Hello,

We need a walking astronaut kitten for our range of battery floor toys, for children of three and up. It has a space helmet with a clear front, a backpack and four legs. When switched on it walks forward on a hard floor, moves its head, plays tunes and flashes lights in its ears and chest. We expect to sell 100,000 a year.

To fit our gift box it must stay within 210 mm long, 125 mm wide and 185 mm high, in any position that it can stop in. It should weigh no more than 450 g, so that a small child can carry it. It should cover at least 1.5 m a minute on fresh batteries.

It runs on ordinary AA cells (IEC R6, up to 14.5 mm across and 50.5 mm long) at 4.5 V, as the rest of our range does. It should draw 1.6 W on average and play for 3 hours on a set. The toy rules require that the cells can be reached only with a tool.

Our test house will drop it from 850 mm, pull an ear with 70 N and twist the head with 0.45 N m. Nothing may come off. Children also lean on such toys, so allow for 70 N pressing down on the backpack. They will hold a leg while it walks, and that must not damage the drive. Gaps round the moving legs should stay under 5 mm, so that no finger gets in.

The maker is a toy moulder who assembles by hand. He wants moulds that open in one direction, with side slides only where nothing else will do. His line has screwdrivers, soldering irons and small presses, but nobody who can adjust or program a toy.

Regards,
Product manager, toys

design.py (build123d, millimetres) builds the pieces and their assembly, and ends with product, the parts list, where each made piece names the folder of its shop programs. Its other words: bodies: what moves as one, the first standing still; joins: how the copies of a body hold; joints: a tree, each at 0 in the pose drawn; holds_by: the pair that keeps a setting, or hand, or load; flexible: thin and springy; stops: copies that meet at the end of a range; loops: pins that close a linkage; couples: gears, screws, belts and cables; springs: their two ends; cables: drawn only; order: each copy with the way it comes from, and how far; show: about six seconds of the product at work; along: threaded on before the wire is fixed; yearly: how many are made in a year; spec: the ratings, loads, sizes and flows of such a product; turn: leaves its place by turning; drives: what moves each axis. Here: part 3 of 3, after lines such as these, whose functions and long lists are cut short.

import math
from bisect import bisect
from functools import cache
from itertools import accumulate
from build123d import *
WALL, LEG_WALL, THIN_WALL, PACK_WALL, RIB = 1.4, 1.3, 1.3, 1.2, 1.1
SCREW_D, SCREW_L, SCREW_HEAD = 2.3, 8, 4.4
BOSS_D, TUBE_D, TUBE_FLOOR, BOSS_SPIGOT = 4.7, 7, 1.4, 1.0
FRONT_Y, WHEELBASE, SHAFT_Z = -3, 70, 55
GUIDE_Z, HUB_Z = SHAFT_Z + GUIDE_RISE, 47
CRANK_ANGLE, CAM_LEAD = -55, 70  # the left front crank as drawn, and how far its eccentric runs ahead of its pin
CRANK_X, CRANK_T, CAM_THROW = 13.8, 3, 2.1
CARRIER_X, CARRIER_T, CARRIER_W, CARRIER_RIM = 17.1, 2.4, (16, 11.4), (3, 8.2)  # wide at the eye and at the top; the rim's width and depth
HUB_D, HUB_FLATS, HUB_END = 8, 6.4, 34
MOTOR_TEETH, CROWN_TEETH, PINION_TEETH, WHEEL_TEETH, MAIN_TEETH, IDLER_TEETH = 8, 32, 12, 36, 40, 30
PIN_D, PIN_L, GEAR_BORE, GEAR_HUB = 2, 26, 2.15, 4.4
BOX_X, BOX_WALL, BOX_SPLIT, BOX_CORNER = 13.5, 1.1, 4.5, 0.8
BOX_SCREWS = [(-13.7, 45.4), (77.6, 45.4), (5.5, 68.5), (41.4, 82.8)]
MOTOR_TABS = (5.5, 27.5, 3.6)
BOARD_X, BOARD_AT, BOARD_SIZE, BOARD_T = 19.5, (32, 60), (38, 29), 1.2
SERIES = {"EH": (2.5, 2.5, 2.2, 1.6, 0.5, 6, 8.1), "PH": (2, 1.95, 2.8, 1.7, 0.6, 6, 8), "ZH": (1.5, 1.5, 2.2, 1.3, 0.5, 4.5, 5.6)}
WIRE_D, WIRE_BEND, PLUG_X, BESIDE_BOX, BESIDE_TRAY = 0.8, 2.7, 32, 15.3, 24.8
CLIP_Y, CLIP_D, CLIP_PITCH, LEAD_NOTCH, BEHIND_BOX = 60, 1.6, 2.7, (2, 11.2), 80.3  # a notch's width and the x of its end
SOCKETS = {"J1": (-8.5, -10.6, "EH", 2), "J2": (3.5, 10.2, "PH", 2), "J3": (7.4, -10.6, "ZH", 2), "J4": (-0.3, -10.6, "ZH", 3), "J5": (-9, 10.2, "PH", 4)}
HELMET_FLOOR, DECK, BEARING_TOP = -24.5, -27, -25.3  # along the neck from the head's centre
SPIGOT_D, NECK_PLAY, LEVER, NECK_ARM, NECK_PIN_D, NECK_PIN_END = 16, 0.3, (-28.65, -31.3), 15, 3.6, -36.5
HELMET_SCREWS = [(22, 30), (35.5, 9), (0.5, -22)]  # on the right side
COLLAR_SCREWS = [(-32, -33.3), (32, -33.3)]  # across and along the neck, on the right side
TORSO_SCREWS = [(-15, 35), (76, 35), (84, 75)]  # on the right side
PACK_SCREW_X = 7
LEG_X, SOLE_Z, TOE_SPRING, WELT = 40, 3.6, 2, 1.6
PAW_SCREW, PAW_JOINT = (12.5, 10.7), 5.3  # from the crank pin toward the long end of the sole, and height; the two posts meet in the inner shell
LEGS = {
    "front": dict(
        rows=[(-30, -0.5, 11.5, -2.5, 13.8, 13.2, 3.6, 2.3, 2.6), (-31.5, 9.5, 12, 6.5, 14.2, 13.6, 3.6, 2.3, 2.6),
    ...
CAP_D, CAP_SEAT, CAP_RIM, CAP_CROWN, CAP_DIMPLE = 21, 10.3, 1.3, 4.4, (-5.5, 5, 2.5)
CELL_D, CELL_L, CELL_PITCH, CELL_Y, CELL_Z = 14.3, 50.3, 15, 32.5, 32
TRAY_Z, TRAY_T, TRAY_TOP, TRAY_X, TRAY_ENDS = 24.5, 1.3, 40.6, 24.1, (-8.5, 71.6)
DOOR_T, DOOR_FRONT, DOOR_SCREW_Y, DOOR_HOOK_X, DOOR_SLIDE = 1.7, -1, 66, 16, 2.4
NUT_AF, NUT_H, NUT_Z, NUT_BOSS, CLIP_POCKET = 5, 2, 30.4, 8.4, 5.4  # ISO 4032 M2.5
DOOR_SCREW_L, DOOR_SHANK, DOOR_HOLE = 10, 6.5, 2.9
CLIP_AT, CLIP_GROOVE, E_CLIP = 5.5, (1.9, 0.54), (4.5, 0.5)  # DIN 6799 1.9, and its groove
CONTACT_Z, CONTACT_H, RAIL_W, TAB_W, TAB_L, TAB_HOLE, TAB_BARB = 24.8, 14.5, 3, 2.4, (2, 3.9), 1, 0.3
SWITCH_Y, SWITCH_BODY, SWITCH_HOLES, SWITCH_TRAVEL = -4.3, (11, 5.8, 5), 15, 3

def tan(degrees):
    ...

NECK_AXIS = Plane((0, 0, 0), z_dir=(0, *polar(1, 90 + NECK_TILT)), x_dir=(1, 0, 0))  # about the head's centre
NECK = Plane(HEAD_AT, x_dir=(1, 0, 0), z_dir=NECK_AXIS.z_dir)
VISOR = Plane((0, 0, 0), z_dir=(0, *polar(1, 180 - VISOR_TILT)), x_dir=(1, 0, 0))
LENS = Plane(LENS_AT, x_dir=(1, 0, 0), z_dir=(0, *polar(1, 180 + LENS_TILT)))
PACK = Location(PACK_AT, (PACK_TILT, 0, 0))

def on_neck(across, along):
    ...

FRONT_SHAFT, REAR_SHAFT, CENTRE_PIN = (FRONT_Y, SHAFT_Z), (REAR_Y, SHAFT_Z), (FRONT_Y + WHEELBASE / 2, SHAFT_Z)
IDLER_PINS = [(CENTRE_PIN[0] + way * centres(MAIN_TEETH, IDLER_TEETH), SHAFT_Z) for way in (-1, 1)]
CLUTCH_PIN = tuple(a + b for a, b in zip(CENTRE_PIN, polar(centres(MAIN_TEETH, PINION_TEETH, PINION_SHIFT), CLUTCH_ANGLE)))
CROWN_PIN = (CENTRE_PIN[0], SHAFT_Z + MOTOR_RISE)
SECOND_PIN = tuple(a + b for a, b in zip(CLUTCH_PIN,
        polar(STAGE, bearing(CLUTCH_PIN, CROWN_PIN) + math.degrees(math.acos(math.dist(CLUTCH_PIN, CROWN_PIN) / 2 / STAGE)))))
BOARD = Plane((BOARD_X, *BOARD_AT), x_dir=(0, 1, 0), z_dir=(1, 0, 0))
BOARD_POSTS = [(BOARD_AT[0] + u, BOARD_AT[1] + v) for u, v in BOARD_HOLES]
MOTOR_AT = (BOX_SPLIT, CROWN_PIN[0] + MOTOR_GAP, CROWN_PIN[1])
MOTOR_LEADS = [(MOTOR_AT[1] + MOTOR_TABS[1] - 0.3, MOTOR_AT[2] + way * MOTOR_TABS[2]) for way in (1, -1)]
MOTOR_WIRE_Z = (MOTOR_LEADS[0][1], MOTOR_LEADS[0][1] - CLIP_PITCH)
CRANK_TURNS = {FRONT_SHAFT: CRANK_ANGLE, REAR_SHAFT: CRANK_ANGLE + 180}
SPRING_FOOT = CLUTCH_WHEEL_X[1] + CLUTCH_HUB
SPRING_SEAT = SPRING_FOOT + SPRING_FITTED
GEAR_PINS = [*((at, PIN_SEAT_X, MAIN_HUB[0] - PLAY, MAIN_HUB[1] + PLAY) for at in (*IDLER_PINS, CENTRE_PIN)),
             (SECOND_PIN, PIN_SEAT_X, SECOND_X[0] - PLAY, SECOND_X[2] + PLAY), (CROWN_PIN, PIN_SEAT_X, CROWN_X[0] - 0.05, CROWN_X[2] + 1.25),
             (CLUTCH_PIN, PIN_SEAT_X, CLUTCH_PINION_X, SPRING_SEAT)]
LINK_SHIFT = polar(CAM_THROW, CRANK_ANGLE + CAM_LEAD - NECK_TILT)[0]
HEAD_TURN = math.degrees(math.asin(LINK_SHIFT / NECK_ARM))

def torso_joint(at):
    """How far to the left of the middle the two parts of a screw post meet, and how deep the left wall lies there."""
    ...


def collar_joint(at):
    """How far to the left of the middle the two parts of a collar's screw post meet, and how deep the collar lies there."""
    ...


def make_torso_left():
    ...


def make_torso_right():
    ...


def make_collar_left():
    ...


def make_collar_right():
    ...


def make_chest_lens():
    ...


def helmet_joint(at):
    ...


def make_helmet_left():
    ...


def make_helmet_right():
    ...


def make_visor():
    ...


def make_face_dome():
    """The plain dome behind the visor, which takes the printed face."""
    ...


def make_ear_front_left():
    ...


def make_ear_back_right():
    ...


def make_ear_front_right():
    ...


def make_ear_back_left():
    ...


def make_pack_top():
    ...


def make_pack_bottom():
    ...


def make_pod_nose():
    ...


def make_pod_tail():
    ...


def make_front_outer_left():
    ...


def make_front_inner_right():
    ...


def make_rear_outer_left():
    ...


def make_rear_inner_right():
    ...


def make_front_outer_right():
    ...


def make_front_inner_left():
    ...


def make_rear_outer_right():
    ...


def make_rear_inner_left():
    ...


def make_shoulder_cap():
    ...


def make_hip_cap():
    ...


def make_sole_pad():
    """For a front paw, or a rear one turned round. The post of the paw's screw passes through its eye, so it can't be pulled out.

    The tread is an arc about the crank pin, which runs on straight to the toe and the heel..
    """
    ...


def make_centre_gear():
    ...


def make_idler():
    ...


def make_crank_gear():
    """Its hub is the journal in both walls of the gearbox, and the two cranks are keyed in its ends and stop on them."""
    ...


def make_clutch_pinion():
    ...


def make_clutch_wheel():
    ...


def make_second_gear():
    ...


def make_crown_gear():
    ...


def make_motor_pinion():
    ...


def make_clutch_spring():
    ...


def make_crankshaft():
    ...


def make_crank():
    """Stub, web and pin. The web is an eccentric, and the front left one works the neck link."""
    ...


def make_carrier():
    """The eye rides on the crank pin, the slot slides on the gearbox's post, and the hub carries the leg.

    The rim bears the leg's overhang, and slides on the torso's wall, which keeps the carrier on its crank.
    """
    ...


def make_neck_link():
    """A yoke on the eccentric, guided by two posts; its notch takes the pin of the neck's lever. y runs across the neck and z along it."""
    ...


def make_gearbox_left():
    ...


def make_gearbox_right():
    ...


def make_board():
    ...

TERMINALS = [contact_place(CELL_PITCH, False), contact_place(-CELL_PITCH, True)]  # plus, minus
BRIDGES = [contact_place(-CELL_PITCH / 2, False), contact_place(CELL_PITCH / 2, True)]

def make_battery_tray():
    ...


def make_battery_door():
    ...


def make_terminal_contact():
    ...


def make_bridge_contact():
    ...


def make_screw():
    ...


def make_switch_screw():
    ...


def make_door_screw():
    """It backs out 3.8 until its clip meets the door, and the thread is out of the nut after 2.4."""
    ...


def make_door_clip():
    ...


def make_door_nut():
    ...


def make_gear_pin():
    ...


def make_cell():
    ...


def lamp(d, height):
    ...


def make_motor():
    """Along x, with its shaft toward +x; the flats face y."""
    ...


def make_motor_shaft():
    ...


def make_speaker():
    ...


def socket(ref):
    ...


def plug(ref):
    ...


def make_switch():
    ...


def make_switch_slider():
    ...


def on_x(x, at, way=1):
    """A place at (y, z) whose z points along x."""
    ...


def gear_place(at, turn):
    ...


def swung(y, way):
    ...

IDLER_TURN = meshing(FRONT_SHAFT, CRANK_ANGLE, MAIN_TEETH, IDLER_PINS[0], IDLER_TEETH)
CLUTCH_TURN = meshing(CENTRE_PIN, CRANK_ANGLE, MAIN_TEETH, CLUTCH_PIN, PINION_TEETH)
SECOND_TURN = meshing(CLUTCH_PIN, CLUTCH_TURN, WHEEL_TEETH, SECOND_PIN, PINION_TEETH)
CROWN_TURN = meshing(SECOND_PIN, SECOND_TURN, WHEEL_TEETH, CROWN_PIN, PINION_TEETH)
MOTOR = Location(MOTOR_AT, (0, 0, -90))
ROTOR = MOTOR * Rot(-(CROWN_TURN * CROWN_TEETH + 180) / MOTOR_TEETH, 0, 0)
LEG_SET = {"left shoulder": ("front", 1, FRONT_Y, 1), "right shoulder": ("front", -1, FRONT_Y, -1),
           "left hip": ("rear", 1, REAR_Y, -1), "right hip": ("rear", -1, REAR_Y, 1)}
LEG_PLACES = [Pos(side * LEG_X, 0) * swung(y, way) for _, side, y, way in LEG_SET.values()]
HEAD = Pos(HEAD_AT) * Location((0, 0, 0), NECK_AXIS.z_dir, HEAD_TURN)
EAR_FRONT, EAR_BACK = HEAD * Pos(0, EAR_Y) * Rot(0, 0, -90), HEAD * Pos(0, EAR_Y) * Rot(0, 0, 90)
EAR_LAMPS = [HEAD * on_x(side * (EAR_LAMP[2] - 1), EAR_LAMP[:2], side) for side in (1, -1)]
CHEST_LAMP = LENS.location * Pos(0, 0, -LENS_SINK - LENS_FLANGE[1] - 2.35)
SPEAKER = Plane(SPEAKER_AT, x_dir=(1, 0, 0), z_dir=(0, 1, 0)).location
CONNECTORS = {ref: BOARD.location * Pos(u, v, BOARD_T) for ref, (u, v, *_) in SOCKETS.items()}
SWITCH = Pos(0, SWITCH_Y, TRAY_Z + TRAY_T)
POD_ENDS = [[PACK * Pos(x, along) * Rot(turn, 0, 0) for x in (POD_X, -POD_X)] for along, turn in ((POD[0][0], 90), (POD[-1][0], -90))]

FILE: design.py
if __name__ == "__main__":
    screw, switch_screw, pin, cell = make_screw(), make_switch_screw(), make_gear_pin(), make_cell()
    crank, carrier, crank_gear, idler, shaft = make_crank(), make_carrier(), make_crank_gear(), make_idler(), make_crankshaft()
    shoulder_cap, hip_cap, pad = make_shoulder_cap(), make_hip_cap(), make_sole_pad()
    nose, tail, ear_lamp = make_pod_nose(), make_pod_tail(), lamp(3, 5.16)
    terminal, link = make_terminal_contact(), make_bridge_contact()
    legs = [(place, LEGS[end], side) for place, (end, side, _, _) in zip(LEG_PLACES, LEG_SET.values())]
    cap_places = [place * on_x(side * CAP_SEAT, (0, HUB_Z + leg["cap"]), side) * Rot(0, 0, 90 * side) for place, leg, side in legs]
    assembly = Compound(children=[
        Location() * make_torso_left(),  # Torso left-1
        Location() * make_torso_right(),  # Torso right-1
        NECK.location * make_collar_left(),  # Collar left-1
        NECK.location * make_collar_right(),  # Collar right-1
        *[on_x(collar_joint(at)[0] - TUBE_FLOOR, on_neck(*at), -1) * screw for at in COLLAR_SCREWS],  # Collar screw
        LENS.location * make_chest_lens(),  # Chest lens-1
        CHEST_LAMP * lamp(5, 8.6),  # Chest lamp-1
        SPEAKER * make_speaker(),  # Speaker-1
        *[on_x(torso_joint(at)[0] - TUBE_FLOOR, at, -1) * screw for at in TORSO_SCREWS],  # Torso screw
        HEAD * make_helmet_left(),  # Helmet left-1
        HEAD * make_helmet_right(),  # Helmet right-1
        HEAD * VISOR.location * make_visor(),  # Visor-1
        HEAD * VISOR.location * make_face_dome(),  # Face-1
        EAR_FRONT * make_ear_front_left(),  # Ear front left-1
        EAR_FRONT * make_ear_back_left(),  # Ear back left-1
        EAR_BACK * make_ear_front_right(),  # Ear front right-1
        EAR_BACK * make_ear_back_right(),  # Ear back right-1
        *[place * ear_lamp for place in EAR_LAMPS],  # Ear lamp
        *[HEAD * on_x(helmet_joint(at)[0] - TUBE_FLOOR, at, -1) * screw for at in HELMET_SCREWS],  # Helmet screw
        PACK * make_pack_top(),  # Backpack top-1
        PACK * make_pack_bottom(),  # Backpack bottom-1
        *[place * nose for place in POD_ENDS[0]],  # Pod nose
        *[place * tail for place in POD_ENDS[1]],  # Pod tail
        *[PACK * Pos(x, 0, -TUBE_FLOOR) * Rot(180, 0, 0) * screw for x in (-PACK_SCREW_X, PACK_SCREW_X)],  # Backpack screw
        LEG_PLACES[0] * make_front_outer_left(),  # Front left outer shell-1
        LEG_PLACES[0] * make_front_inner_left(),  # Front left inner shell-1
        LEG_PLACES[1] * make_front_outer_right(),  # Front right outer shell-1
        LEG_PLACES[1] * make_front_inner_right(),  # Front right inner shell-1
        LEG_PLACES[2] * make_rear_outer_left(),  # Rear left outer shell-1
        LEG_PLACES[2] * make_rear_inner_left(),  # Rear left inner shell-1

        LEG_PLACES[3] * make_rear_outer_right(),  # Rear right outer shell-1
        LEG_PLACES[3] * make_rear_inner_right(),  # Rear right inner shell-1
        *[place * shoulder_cap for place in cap_places[:2]],  # Shoulder cap
        *[place * hip_cap for place in cap_places[2:]],  # Hip cap
        *[place * Rot(0, 0, 180 * (leg["spring"] > 0)) * pad for place, leg, _ in legs],  # Sole pad
        *[place * on_x(-side * (PAW_JOINT + TUBE_FLOOR), leg["screw"], -side) * screw for place, leg, side in legs],  # Paw screw
        *[place * on_x(side * (HUB_END - LEG_X + THIN_WALL + TUBE_FLOOR), (0, HUB_Z), side) * screw for place, _, side in legs],  # Leg screw
        *[swung(y, way) * Rot(0, 0, 90 - 90 * side) * carrier for _, side, y, way in LEG_SET.values()],  # Leg carrier
        *[gear_place((y, SHAFT_Z), CRANK_ANGLE + 90 - 90 * way) * Rot(0, 90 - 90 * side, 0) * crank for _, side, y, way in LEG_SET.values()],  # Crank
        *[gear_place(at, turn + 30) * shaft for at, turn in CRANK_TURNS.items()],  # Crankshaft
        *[gear_place(at, turn) * crank_gear for at, turn in CRANK_TURNS.items()],  # Crank gear
        *[gear_place(at, IDLER_TURN) * idler for at in IDLER_PINS],  # Idler gear
        gear_place(CENTRE_PIN, CRANK_ANGLE) * make_centre_gear(),  # Centre gear-1
        gear_place(CLUTCH_PIN, CLUTCH_TURN) * make_clutch_pinion(),  # Clutch pinion-1
        gear_place(CLUTCH_PIN, CLUTCH_TURN) * make_clutch_wheel(),  # Clutch gear-1
        on_x(SPRING_FOOT, CLUTCH_PIN) * make_clutch_spring(),  # Clutch spring-1
        gear_place(SECOND_PIN, SECOND_TURN) * make_second_gear(),  # Second gear-1
        gear_place(CROWN_PIN, CROWN_TURN) * make_crown_gear(),  # Crown gear-1
        ROTOR * make_motor_pinion(),  # Motor pinion-1
        ROTOR * make_motor_shaft(),  # Motor shaft-1
        MOTOR * make_motor(),  # Motor-1
        *[on_x(start, at) * pin for at, start, _, _ in GEAR_PINS],  # Gear pin
        Location() * make_gearbox_left(),  # Gearbox left-1
        Location() * make_gearbox_right(),  # Gearbox right-1
        *[on_x(BOX_SPLIT + BOSS_SPIGOT + TUBE_FLOOR, at) * screw for at in BOX_SCREWS],  # Gearbox screw
        NECK.location * Pos(0, LINK_SHIFT) * make_neck_link(),  # Neck link-1
        BOARD.location * make_board(),  # Board-1
        *[on_x(BOARD_X + BOARD_T, at) * screw for at in BOARD_POSTS],  # Board screw
        CONNECTORS["J1"] * socket("J1"),  # Supply socket-1
        CONNECTORS["J1"] * plug("J1"),  # Supply plug-1
        CONNECTORS["J2"] * socket("J2"),  # Socket-1
        CONNECTORS["J2"] * plug("J2"),  # Plug-1
        CONNECTORS["J3"] * socket("J3"),  # Sound socket-1
        CONNECTORS["J3"] * plug("J3"),  # Sound plug-1
        CONNECTORS["J4"] * socket("J4"),  # Chest socket-1
        CONNECTORS["J4"] * plug("J4"),  # Chest plug-1
        CONNECTORS["J5"] * socket("J5"),  # Ear socket-1
        CONNECTORS["J5"] * plug("J5"),  # Ear plug-1
        Location() * make_battery_tray(),  # Battery tray-1
        Location() * make_battery_door(),  # Battery door-1
        Pos(0, DOOR_SCREW_Y, TRAY_Z - DOOR_T) * Rot(180, 0, 0) * make_door_screw(),  # Door screw-1
        Pos(0, DOOR_SCREW_Y, TRAY_Z - DOOR_T + CLIP_AT) * make_door_clip(),  # Door clip-1
        Pos(0, DOOR_SCREW_Y, NUT_Z) * make_door_nut(),  # Door nut-1
        *[place * terminal for place in TERMINALS],  # Terminal contact
        *[place * link for place in BRIDGES],  # Bridge contact
        *[Pos(k * CELL_PITCH, CELL_Y, CELL_Z) * Rot(90 if k else -90, 0, 0) * Pos(0, 0, -CELL_L / 2) * cell for k in (1, 0, -1)],  # Cell
        SWITCH * make_switch(),  # Switch-1
        SWITCH * Pos(SWITCH_TRAVEL / 2, 0) * make_switch_slider(),  # Switch slider-1
        *[Pos(x, SWITCH_Y, TRAY_Z) * Rot(180, 0, 0) * switch_screw for x in (-SWITCH_HOLES / 2, SWITCH_HOLES / 2)],  # Switch screw
    ])


# ---- The product

PALE, MID, DEEP = "#f8b9bc plastic", "#fc86b0 plastic", "#f93a8c plastic"
BLUE, LILAC, SMOKE, CREAM, WHITE = "clear #9db4ee plastic", "clear #c9a6dc plastic", "clear #8d7a9e plastic", "#eedcc4 plastic", "white plastic"
ABS, POM, STRIP = "ABS", "acetal (POM)", "stainless spring steel 301"
MADE = {
    "Torso left": (ABS, PALE), "Torso right": (ABS, PALE), "Collar left": (ABS, MID), "Collar right": (ABS, MID),
    "Chest lens": ("PC", LILAC),
    "Helmet left": (ABS, PALE), "Helmet right": (ABS, PALE), "Visor": ("PC", "clear"), "Face": (ABS, CREAM),
    **{f"Ear {half} {side}": ("PC", BLUE) for half in ("front", "back") for side in ("left", "right")},
    "Backpack top": (ABS, MID), "Backpack bottom": (ABS, MID), "Pod nose": ("PC", SMOKE), "Pod tail": ("PC", SMOKE),
    **{f"{end} {side} {half} shell": (ABS, PALE) for end in ("Front", "Rear") for side in ("left", "right") for half in ("outer", "inner")},
    "Shoulder cap": (ABS, DEEP), "Hip cap": (ABS, DEEP), "Sole pad": ("TPE", PALE),
    **{name: (POM, WHITE)
       for name in ("Leg carrier", "Crank", "Crank gear", "Idler gear", "Centre gear", "Clutch pinion",
                    "Clutch gear", "Second gear", "Crown gear", "Motor pinion", "Neck link")},
    "Crankshaft": ("free-cutting steel 11SMnPb30", "zinc steel"), "Clutch spring": ("spring steel", "steel"),
    "Gearbox left": (ABS, "#e8e4d4 plastic"), "Gearbox right": (ABS, "#e8e4d4 plastic"), "Board": ("FR4", "green"),
    "Battery tray": (ABS, PALE), "Battery door": (ABS, PALE), "Terminal contact": (STRIP, "nickel"), "Bridge contact": (STRIP, "nickel"),
}
MOTOR_NAME = "brushed DC motor size 130, 3 to 6 V, 8600 rpm free and 1.5 mN m stalled at 4.5 V, knurled shaft"
SWITCH_NAME = "slide switch, 1.5 A 12 V"
# Each connector: the names and the maker's codes of socket and plug, and its rating in amperes
JST = {"J1": (("Supply socket", "Supply plug"), ("B2B-EH-A", "EHR-2"), 3), "J2": (("Socket", "Plug"), ("B2B-PH-K", "PHR-2"), 2),
       "J3": (("Sound socket", "Sound plug"), ("B2B-ZR", "ZHR-2"), 1), "J4": (("Chest socket", "Chest plug"), ("B3B-ZR", "ZHR-3"), 1),
       "J5": (("Ear socket", "Ear plug"), ("B4B-PH-K", "PHR-4"), 2)}
BOUGHT = {
    **{f"{name} screw": {"bought": f"TAPPING {SCREW_D}x{SCREW_L}"}
       for name in ("Torso", "Collar", "Helmet", "Backpack", "Paw", "Leg", "Gearbox", "Board")},
    "Switch screw": {"bought": "ISO7045 M2x4"}, "Door nut": {"bought": "ISO4032 M2.5"}, "Door clip": {"bought": f"DIN6799 {CLIP_GROOVE[0]}"},
    "Gear pin": {"bought": f"ISO2338 {PIN_D}x{PIN_L}"},  # a plain toy axle, longer than that standard lists
    "Door screw": {"bought": f"captive pan head screw M2.5x{DOOR_SCREW_L}, cross recess, grooved for a retaining ring",
                   "material": "steel", "finish": "zinc steel",
                   "threads": [{"male": True, "d": 2.5, "pitch": 0.45, "from": [0, 0, -DOOR_SHANK], "to": [0, 0, -DOOR_SCREW_L]}]},
    "Cell": {"bought": "CELL AA", "grams": 23}, "Chest lamp": {"bought": "LED 5"}, "Ear lamp": {"bought": "LED 3"},
    "Motor": {"bought": MOTOR_NAME, "material": "steel", "finish": "zinc steel", "grams": 16},
    "Motor shaft": {"bought": MOTOR_NAME, "material": "steel", "finish": "steel", "grams": 0.8},
    "Speaker": {"bought": "speaker 27 mm, 8 ohm 0.5 W", "material": "steel", "finish": "black plastic", "grams": 5},
    "Switch": {"bought": SWITCH_NAME, "material": "steel", "finish": "zinc steel", "grams": 1,
               "threads": [{"male": False, "d": 2, "pitch": 0.4, "from": [x, 0, 0], "to": [x, 0, 1]} for x in (-SWITCH_HOLES / 2, SWITCH_HOLES / 2)]},
    **{name: {"bought": f"JST {SOCKETS[ref][2]} connector {code}, {amperes} A", "material": "PA6", "finish": WHITE}
       for ref, (names, codes, amperes) in JST.items() for name, code in zip(names, codes)},
    "Switch slider": {"bought": SWITCH_NAME, "material": "PA6", "finish": "black plastic", "grams": 0.2},
}


def copies(name, count):
    return [f"{name}-{k + 1}" for k in range(count)]


def point(place, *at):
    return [round(v, 3) for v in (place * Pos(*at)).position]


def way_of(place, *way):
    return [round(v, 5) for v in (place * Pos(*way)).position - place.position]


def put(names, way=None, travel=20):
    return {"put": [names] if isinstance(names, str) else names, **({"from": list(way), "travel": travel} if way else {})}


LEFT, RIGHT, UP, DOWN = (1, 0, 0), (-1, 0, 0), (0, 0, 1), (0, 0, -1)
HEAD_LEFT, HEAD_RIGHT, PACK_UP = way_of(HEAD, *LEFT), way_of(HEAD, *RIGHT), way_of(PACK, *UP)
# Each leg's copies: outer shell, inner shell, cap, pad, paw screw, leg screw, carrier
LEG_COPIES = {name: [*(f"{end.title()} {name.split()[0]} {half} shell-1" for half in ("outer", "inner")),
                     f"{name.split()[1].title()} cap-{k % 2 + 1}",
                     *(f"{piece}-{k + 1}" for piece in ("Sole pad", "Paw screw", "Leg screw", "Leg carrier"))]
              for k, (name, (end, *_)) in enumerate(LEG_SET.items())}
# Each wheel's joint: its place, the joint that it follows, the ratio, and the two gears in mesh
TRAIN = {
    "front idler": (IDLER_PINS[0], "walk", -MAIN_TEETH / IDLER_TEETH, "Idler gear-1", "Crank gear-1"),
    "centre gear": (CENTRE_PIN, "front idler", -IDLER_TEETH / MAIN_TEETH, "Centre gear-1", "Idler gear-1"),
    "rear idler": (IDLER_PINS[1], "centre gear", -MAIN_TEETH / IDLER_TEETH, "Idler gear-2", "Centre gear-1"),
    "rear crankshaft": (REAR_SHAFT, "rear idler", -IDLER_TEETH / MAIN_TEETH, "Crank gear-2", "Idler gear-2"),
    "clutch": (CLUTCH_PIN, "centre gear", -MAIN_TEETH / PINION_TEETH, "Clutch pinion-1", "Centre gear-1"),
    "second gear": (SECOND_PIN, "clutch", -WHEEL_TEETH / PINION_TEETH, "Second gear-1", "Clutch gear-1"),
    "crown gear": (CROWN_PIN, "second gear", -WHEEL_TEETH / PINION_TEETH, "Crown gear-1", "Second gear-1"),
}
SOCKET_COPIES, PLUG_COPIES = ([names[k] + "-1" for names, *_ in JST.values()] for k in (0, 1))
NECK_SWING = math.degrees(math.asin(CAM_THROW / NECK_ARM))


def wire(colour, *corners, in_head=0):
    """A 28 AWG lead along straight runs with round corners; its first corners may lie in the head."""
    corners = [Vector(corner) for corner in corners]
    ways = [(b - a).normalized() for a, b in zip(corners, corners[1:])]
    stops = [(0, corners[0], ways[0])]
    for k, (before, after) in enumerate(zip(ways, ways[1:]), 1):
        cut = WIRE_BEND * tan(before.get_angle(after) / 2)
        stops += [(k, corners[k] - before * cut, before), (k, corners[k] + after * cut, after)]
    stops.append((len(corners), corners[-1], ways[-1]))
    return {"d": WIRE_D, "finish": colour + " plastic",
            "through": [["head" if k < in_head else "torso", [round(v, 2) for v in at], [round(v, 3) for v in way]] for k, at, way in stops]}


def into(name, pin, rise=None):
    """A lead's last corners: up or down from a height beside the board, and into its plug."""
    u, v, series, _ = SOCKETS[name]
    pitch, *_, mated = SERIES[series]
    y, z = BOARD_AT[0] + u + (pin - 1) * pitch, BOARD_AT[1] + v
    return [*([(PLUG_X, y, rise)] if rise else []), (PLUG_X, y, z), (BOARD_X + BOARD_T + mated, y, z)]


def motor_lead(k):
    """A lead's first corners: from its tab, back through its notch, and round the gearbox's corner."""
    x, (y, z) = MOTOR_AT[0] + MOTOR_TABS[0] - 0.2, MOTOR_LEADS[k]
    return [(x, y, z), (x, BEHIND_BOX, z), (BESIDE_BOX, BEHIND_BOX, z)]


def ear_wire(colour, pin):
    side, leg, lane = (1 if pin < 3 else -1), (-1.25 if pin % 2 else 1.25), 1.1 * (2.5 - pin)
    start = [point(EAR_LAMPS[pin > 2], leg, 0, z) for z in (-4, -21 + pin % 2 * 1.2)]
    neck = [point(NECK.location, lane, across, along) for across, along in ((0, -12), (0, -26), (0, -34.5), (20 - lane, -34.5))]
    neck[1][0] += 0.3 * side
    return wire(colour, *start, *neck, (25, 5 - lane, 88 - lane), *into("J5", pin, 77), in_head=4)


LUG_Z, EYE = TRAY_Z + TRAY_T + SWITCH_BODY[2] + 2.5, (0, CONTACT_H + TAB_L[1] - TAB_W / 2, 0)
# One rail: three AA cells give 4.5 V, and the toy draws 1 A at most, through the slide switch, which is the only stop, to J1 and a 1.1 A fuse.
# J2: the motor, 0.65 A stalled, on a 5 A MOSFET with a flyback diode. J3: the speaker, 0.3 A, on a transistor.
# J4: the chest lamp, and J5: the two ear lamps, 15 mA each, on two transistors. It has no brake
CABLES = [
    wire("red", point(TERMINALS[0], *EYE), (CELL_PITCH, 2.6, 42), (CELL_PITCH, 2.6, 36.5), (3, SWITCH_Y, 36.5), (3, SWITCH_Y, LUG_Z)),
    wire("red", (0, SWITCH_Y, LUG_Z), (0, SWITCH_Y, 38.8), (12, -5.5, 38.8), (BESIDE_TRAY, -2, 35.5), (BESIDE_TRAY, 19, 35.5), *into("J1", 1, 41)),
    wire("black", point(TERMINALS[1], *EYE), (-CELL_PITCH, 63.5, 42), (-CELL_PITCH, 65, 35.5),
         (BESIDE_TRAY, 65, 35.5), (BESIDE_TRAY, 44, 35.5), *into("J1", 2, 39.5)),
    wire("red", *motor_lead(1), (BESIDE_BOX, 71, MOTOR_WIRE_Z[1]), (BESIDE_BOX, 57, MOTOR_WIRE_Z[1]), (PLUG_X, 51, 66.5), (PLUG_X, 40, 66), *into("J2", 1)),
    wire("blue", *motor_lead(0), (BESIDE_BOX, 57, MOTOR_WIRE_Z[0]), (PLUG_X, 51, 72), *into("J2", 2)),
    *(wire(colour, *(point(SPEAKER, 10, across, z) for z in (-0.6, -4)), (BESIDE_BOX - lane, 82.5 - lane, 43), (BESIDE_BOX - lane, 73.5, 40.2),
           (19, 69 - lane, 33 + lane), (BESIDE_TRAY, 63, 33 + lane), (BESIDE_TRAY, 46, 33 + lane), *into("J3", pin, 37.5 + lane))
      for colour, pin, across, lane in (("white", 1, 2, 0.5), ("grey", 2, -2, -0.5))),
    *(wire(colour, *(point(CHEST_LAMP, 2.5 * lane, 0, z) for z in (-4, -8.2 + lane)), (BESIDE_BOX + lane, -21.5 - lane, 41),
           (BESIDE_BOX + lane, -10, 40.2), (19 + lane, -5 - lane, 33 + lane),
           (BESIDE_TRAY, 0, 33 + lane), (BESIDE_TRAY, 21, 33 + lane), *into("J4", pin, 35.5 + lane))
      for colour, pin, lane in (("green", 1, 0.5), ("black", 2, -0.5))),
    *(ear_wire(colour, pin) for pin, colour in enumerate(("yellow", "black", "orange", "black"), 1)),
]

product = {
    "name": "Walking astronaut kitten toy",
    "yearly": 100000,
    "pieces": {**{name: {"folder": name.lower().replace(" ", "_"), "material": material, "finish": finish,
                         **({"flexible": True} if material == STRIP else {})} for name, (material, finish) in MADE.items()}, **BOUGHT},
    "bodies": {
        "torso": ["Torso right-1", "Torso left-1"],
        "front crankshaft": ["Crankshaft-1", "Crank gear-1", "Crank-1", "Crank-2"],
        **{name: [gear] for name, (_, _, _, gear, _) in TRAIN.items()},
        "rear crankshaft": ["Crankshaft-2", "Crank gear-2", "Crank-3", "Crank-4"],
        "clutch": ["Clutch pinion-1", "Clutch gear-1"],  # one body while the dogs hold; under overload the wheel lifts and slips
        "rotor": ["Motor shaft-1", "Motor pinion-1"],
        **{name + " leg": names for name, names in LEG_COPIES.items()},
        "neck link": ["Neck link-1"],
        "head": ["Helmet left-1", "Helmet right-1", "Visor-1", "Face-1", *(f"Ear {half} {side}-1" for half in ("front", "back")
                for side in ("left", "right")), *copies("Ear lamp", 2), *copies("Helmet screw", len(HELMET_SCREWS))],
        "slider": ["Switch slider-1"],
    },
    "joins": [
        # Pins, cranks and crank gears are captive once the toy is shut, and hexagons carry the torque; the light press only holds them until then.
        *([pin, "Gearbox right-1", "press"] for pin in copies("Gear pin", len(GEAR_PINS))),
        *([f"Crank gear-{k}", f"Crankshaft-{k}", "press"] for k in (1, 2)),
        *([f"Crank-{k + 1}", f"Crankshaft-{k // 2 + 1}", "press"] for k in range(4)),
        ["Motor pinion-1", "Motor shaft-1", "press"],  # on the shaft's knurl, which is drawn plain
        *([name, "Board-1", "solder"] for name in SOCKET_COPIES),  # by pins that pass through the board and are not drawn
        *([*pair, "press"] for pair in zip(PLUG_COPIES, SOCKET_COPIES)),  # a friction latch, which a hand pulls apart
        ["Door nut-1", "Battery tray-1", "press"],  # the hexagon takes the torque and the floor the pull
        *([name, "Battery tray-1", "press"] for name in (*copies("Terminal contact", 2), *copies("Bridge contact", 2))),
        *(join for k, side in enumerate(("left", "right"), 1) for join in (
            [f"Ear lamp-{k}", f"Helmet {side}-1", "glue"], [f"Ear front {side}-1", f"Helmet {side}-1", "glue"],
            [f"Ear back {side}-1", f"Ear front {side}-1", "glue"])),
        *([cap, outer, "snap"] for outer, _, cap, *_ in LEG_COPIES.values()),
    ],
    "joints": [
        # The crank gears' acetal journals run greased in the ABS case, at 0.1 MPa and 0.02 m/s.
        {"name": "walk", "type": "hinge", "on": "torso", "moves": "front crankshaft", "at": [0, *FRONT_SHAFT], "axis": LEFT},
        *({"name": name, "type": "hinge", "on": "torso", "moves": name, "at": [0, *at], "axis": LEFT} for name, (at, *_) in TRAIN.items()),
        {"name": "rotor", "type": "hinge", "on": "torso", "moves": "rotor", "at": MOTOR_AT, "axis": [0, 1, 0]},
        *({"name": name, "type": "hinge", "on": end + " crankshaft", "moves": name + " leg",
           "at": point(swung(y, way), side * (CARRIER_X + CARRIER_T / 2), 0, SHAFT_Z), "axis": LEFT}
          for name, (end, side, y, way) in LEG_SET.items()),
        {"name": "neck link", "type": "slide", "on": "torso", "moves": "neck link", "at": [NECK_ARM, FRONT_Y, GUIDE_Z],
         "axis": list(NECK.y_dir), "range": [-CAM_THROW - LINK_SHIFT, CAM_THROW - LINK_SHIFT]},
        {"name": "neck", "type": "hinge", "on": "torso", "moves": "head", "at": [0, *on_neck(0, DECK)],
         "axis": list(NECK.z_dir), "range": [-NECK_SWING - HEAD_TURN, NECK_SWING - HEAD_TURN]},
        {"name": "switch", "type": "slide", "on": "torso", "moves": "slider", "at": point(SWITCH, 0, 0, 1),
         "axis": LEFT, "range": [-SWITCH_TRAVEL, 0], "holds_by": ["Switch slider-1", "Switch-1"]},
    ],
    "stops": [{"joint": "switch", "at": at, "between": ["Switch slider-1", "Switch-1"]} for at in (-SWITCH_TRAVEL, 0)],
    "loops": [
        *({"between": [name + " leg", "torso"], "type": "slot", "at": [side * (CARRIER_X + CARRIER_T / 2), y, GUIDE_Z],
           "axis": LEFT, "along": way_of(swung(y, way), *UP)} for name, (_, side, y, way) in LEG_SET.items()),
        {"between": ["neck link", "front crankshaft"], "type": "slot",
         "at": point(gear_place(FRONT_SHAFT, CRANK_ANGLE + CAM_LEAD), NECK_ARM, CAM_THROW, 0), "axis": LEFT, "along": list(NECK.z_dir)},
        {"between": ["neck link", "head"], "type": "slot",
         "at": point(HEAD * NECK_AXIS.location, NECK_ARM, 0, NECK_PIN_END + 2.5), "axis": list(NECK.z_dir), "along": LEFT},
    ],
    "couples": [
        *({"follows": name, "drive": drive, "ratio": ratio, "between": gears} for name, (_, drive, ratio, *gears) in TRAIN.items()),
        {"follows": "rotor", "drive": "crown gear", "ratio": CROWN_TEETH / MOTOR_TEETH, "between": ["Motor pinion-1", "Crown gear-1"]},
    ],
    "springs": [{"copy": "Clutch spring-1", "from": ["torso", [SPRING_SEAT, *CLUTCH_PIN]], "to": ["clutch", [SPRING_FOOT, *CLUTCH_PIN]]}],
    # 8600 rpm through 120 to 1 is 72 rpm free, and near 60 rpm in a walk of 38 a turn. The peak is the clutch's; the motor stalls at 0.12 N m.
    "drives": [{"joint": "walk", "by": ["Motor-1", "Motor shaft-1"], "rated": 0.03, "peak": 0.08, "speed": 430, "brake": False}],
    "cables": CABLES,
    "order": [
        *({"group": f"crankshaft {k}", "steps": [put(f"Crankshaft-{k}"), put(f"Crank gear-{k}", RIGHT, 26)]} for k in (1, 2)),
        {"group": "motor", "steps": [put(["Motor-1", "Motor shaft-1"]), put("Motor pinion-1", (0, -1, 0), 8)]},
        {"group": "board", "steps": [put("Board-1"), put(SOCKET_COPIES, LEFT, 5)]},
        # Two jig pins, through the timing holes of case and crank gears, keep front and rear in step until the case is screwed shut.
        {"group": "gearbox", "steps": [
            put("Gearbox right-1"), put(copies("Gear pin", len(GEAR_PINS)), LEFT, 32), put("@crankshaft 1", LEFT, 30), put("@crankshaft 2", LEFT, 30),
            *(put(name, LEFT, 30)
              for name in (copies("Idler gear", 2), "Centre gear-1", "Clutch pinion-1", "Clutch gear-1", "Clutch spring-1",
                           "Second gear-1", "Crown gear-1", "@motor", "Gearbox left-1", copies("Gearbox screw", len(BOX_SCREWS)))),
            put(["Crank-1", "Crank-3"], LEFT, 16), put(["Crank-2", "Crank-4"], RIGHT, 16),
            put("Neck link-1", LEFT, 12), put("@board", LEFT, 12), put(copies("Board screw", 2), LEFT, 12),
            put(["Leg carrier-1", "Leg carrier-3"], LEFT, 10), put(["Leg carrier-2", "Leg carrier-4"], RIGHT, 10)]},
        {"group": "tray", "steps": [
            put("Battery tray-1"), put([*copies("Terminal contact", 2), *copies("Bridge contact", 2)], DOWN),
            put("Door nut-1", UP, 8), put(["Switch-1", "Switch slider-1"], UP), put(copies("Switch screw", 2), DOWN, 8)]},
        {"group": "door", "steps": [put("Battery door-1"), put("Door screw-1", DOWN, 12), put("Door clip-1", RIGHT, 6)]},
        *({"group": side + " ear", "steps": [put(f"Ear front {side}-1"), put(f"Ear back {side}-1", way_of(HEAD, 0, 1, 0), 8)]}
          for side in ("left", "right")),
        {"group": "left helmet", "steps": [put("Helmet left-1"), put("Ear lamp-1", HEAD_RIGHT, 35)]},
        {"group": "face", "steps": [put("Face-1"), put("Visor-1", way_of(HEAD * VISOR.location, *UP), 40)]},
        {"group": "head", "steps": [
            put("Helmet right-1"), put("Ear lamp-2", HEAD_LEFT, 55), put("@face", HEAD_LEFT, 95),
            put("@left helmet", HEAD_LEFT, 60), put(copies("Helmet screw", len(HELMET_SCREWS)), HEAD_RIGHT, 75),
            put("@left ear", HEAD_LEFT, 30), put("@right ear", HEAD_RIGHT, 30)]},
        {"group": "backpack", "steps": [
            put("Backpack bottom-1"), put([*copies("Pod nose", 2), *copies("Pod tail", 2)], PACK_UP),
            put("Backpack top-1", PACK_UP), put(copies("Backpack screw", 2), way_of(PACK, *DOWN), 30)]},
        *({"group": name + " leg",
           "steps": [put(outer), put(pad, (-side, 0, 0)), put(inner, (-side, 0, 0)), put(paw_screw, (-side, 0, 0), 26)]}
          for (name, (_, side, *_)), (outer, inner, _, pad, paw_screw, *_) in zip(LEG_SET.items(), LEG_COPIES.values())),
        put("Torso right-1"),
        *(put(name, LEFT, 85)
          for name in ("@tray", "@gearbox", "Speaker-1", ["Chest lens-1", "Chest lamp-1"], "@head", "@backpack", PLUG_COPIES, "Torso left-1")),
        put(copies("Torso screw", len(TORSO_SCREWS)), RIGHT, 60),
        put("Collar left-1", LEFT, 50), put("Collar right-1", RIGHT, 65), put(copies("Collar screw", len(COLLAR_SCREWS)), RIGHT, 60),
        *(step for (name, (_, side, *_)), names in zip(LEG_SET.items(), LEG_COPIES.values())
          for step in (put(f"@{name} leg", (side, 0, 0), 25), put(names[5], (side, 0, 0), 28), put(names[2], (side, 0, 0), 14))),
        put(copies("Cell", 3), DOWN),
        {"put": ["@door"], "turn": {"at": [0, DOOR_FRONT, TRAY_Z + TRAY_T], "axis": LEFT, "angle": -9}, "path": [[0, DOOR_SLIDE, 0], [0, 0, -12]]},
    ],
    "show": [{"light": True, "seconds": 0.5}, {"move": {"walk": 1800}, "seconds": 5.5, "steady": True}],
    "spec": {"size": [100, 170, 160], "grams": 345, "volts": 4.5, "watts": 1.6, "run_hours": 3, "use": "toy", "drop_mm": 850,
             # A hand that leans on its back, and the pull and the twist of the tests for toys
             "loads": [{"on": "Backpack top-1", "newtons": 70, "way": DOWN},
                       {"on": "Ear front left-1", "newtons": 70, "way": UP}, {"joint": "neck", "newton_metres": 0.45}]},
}
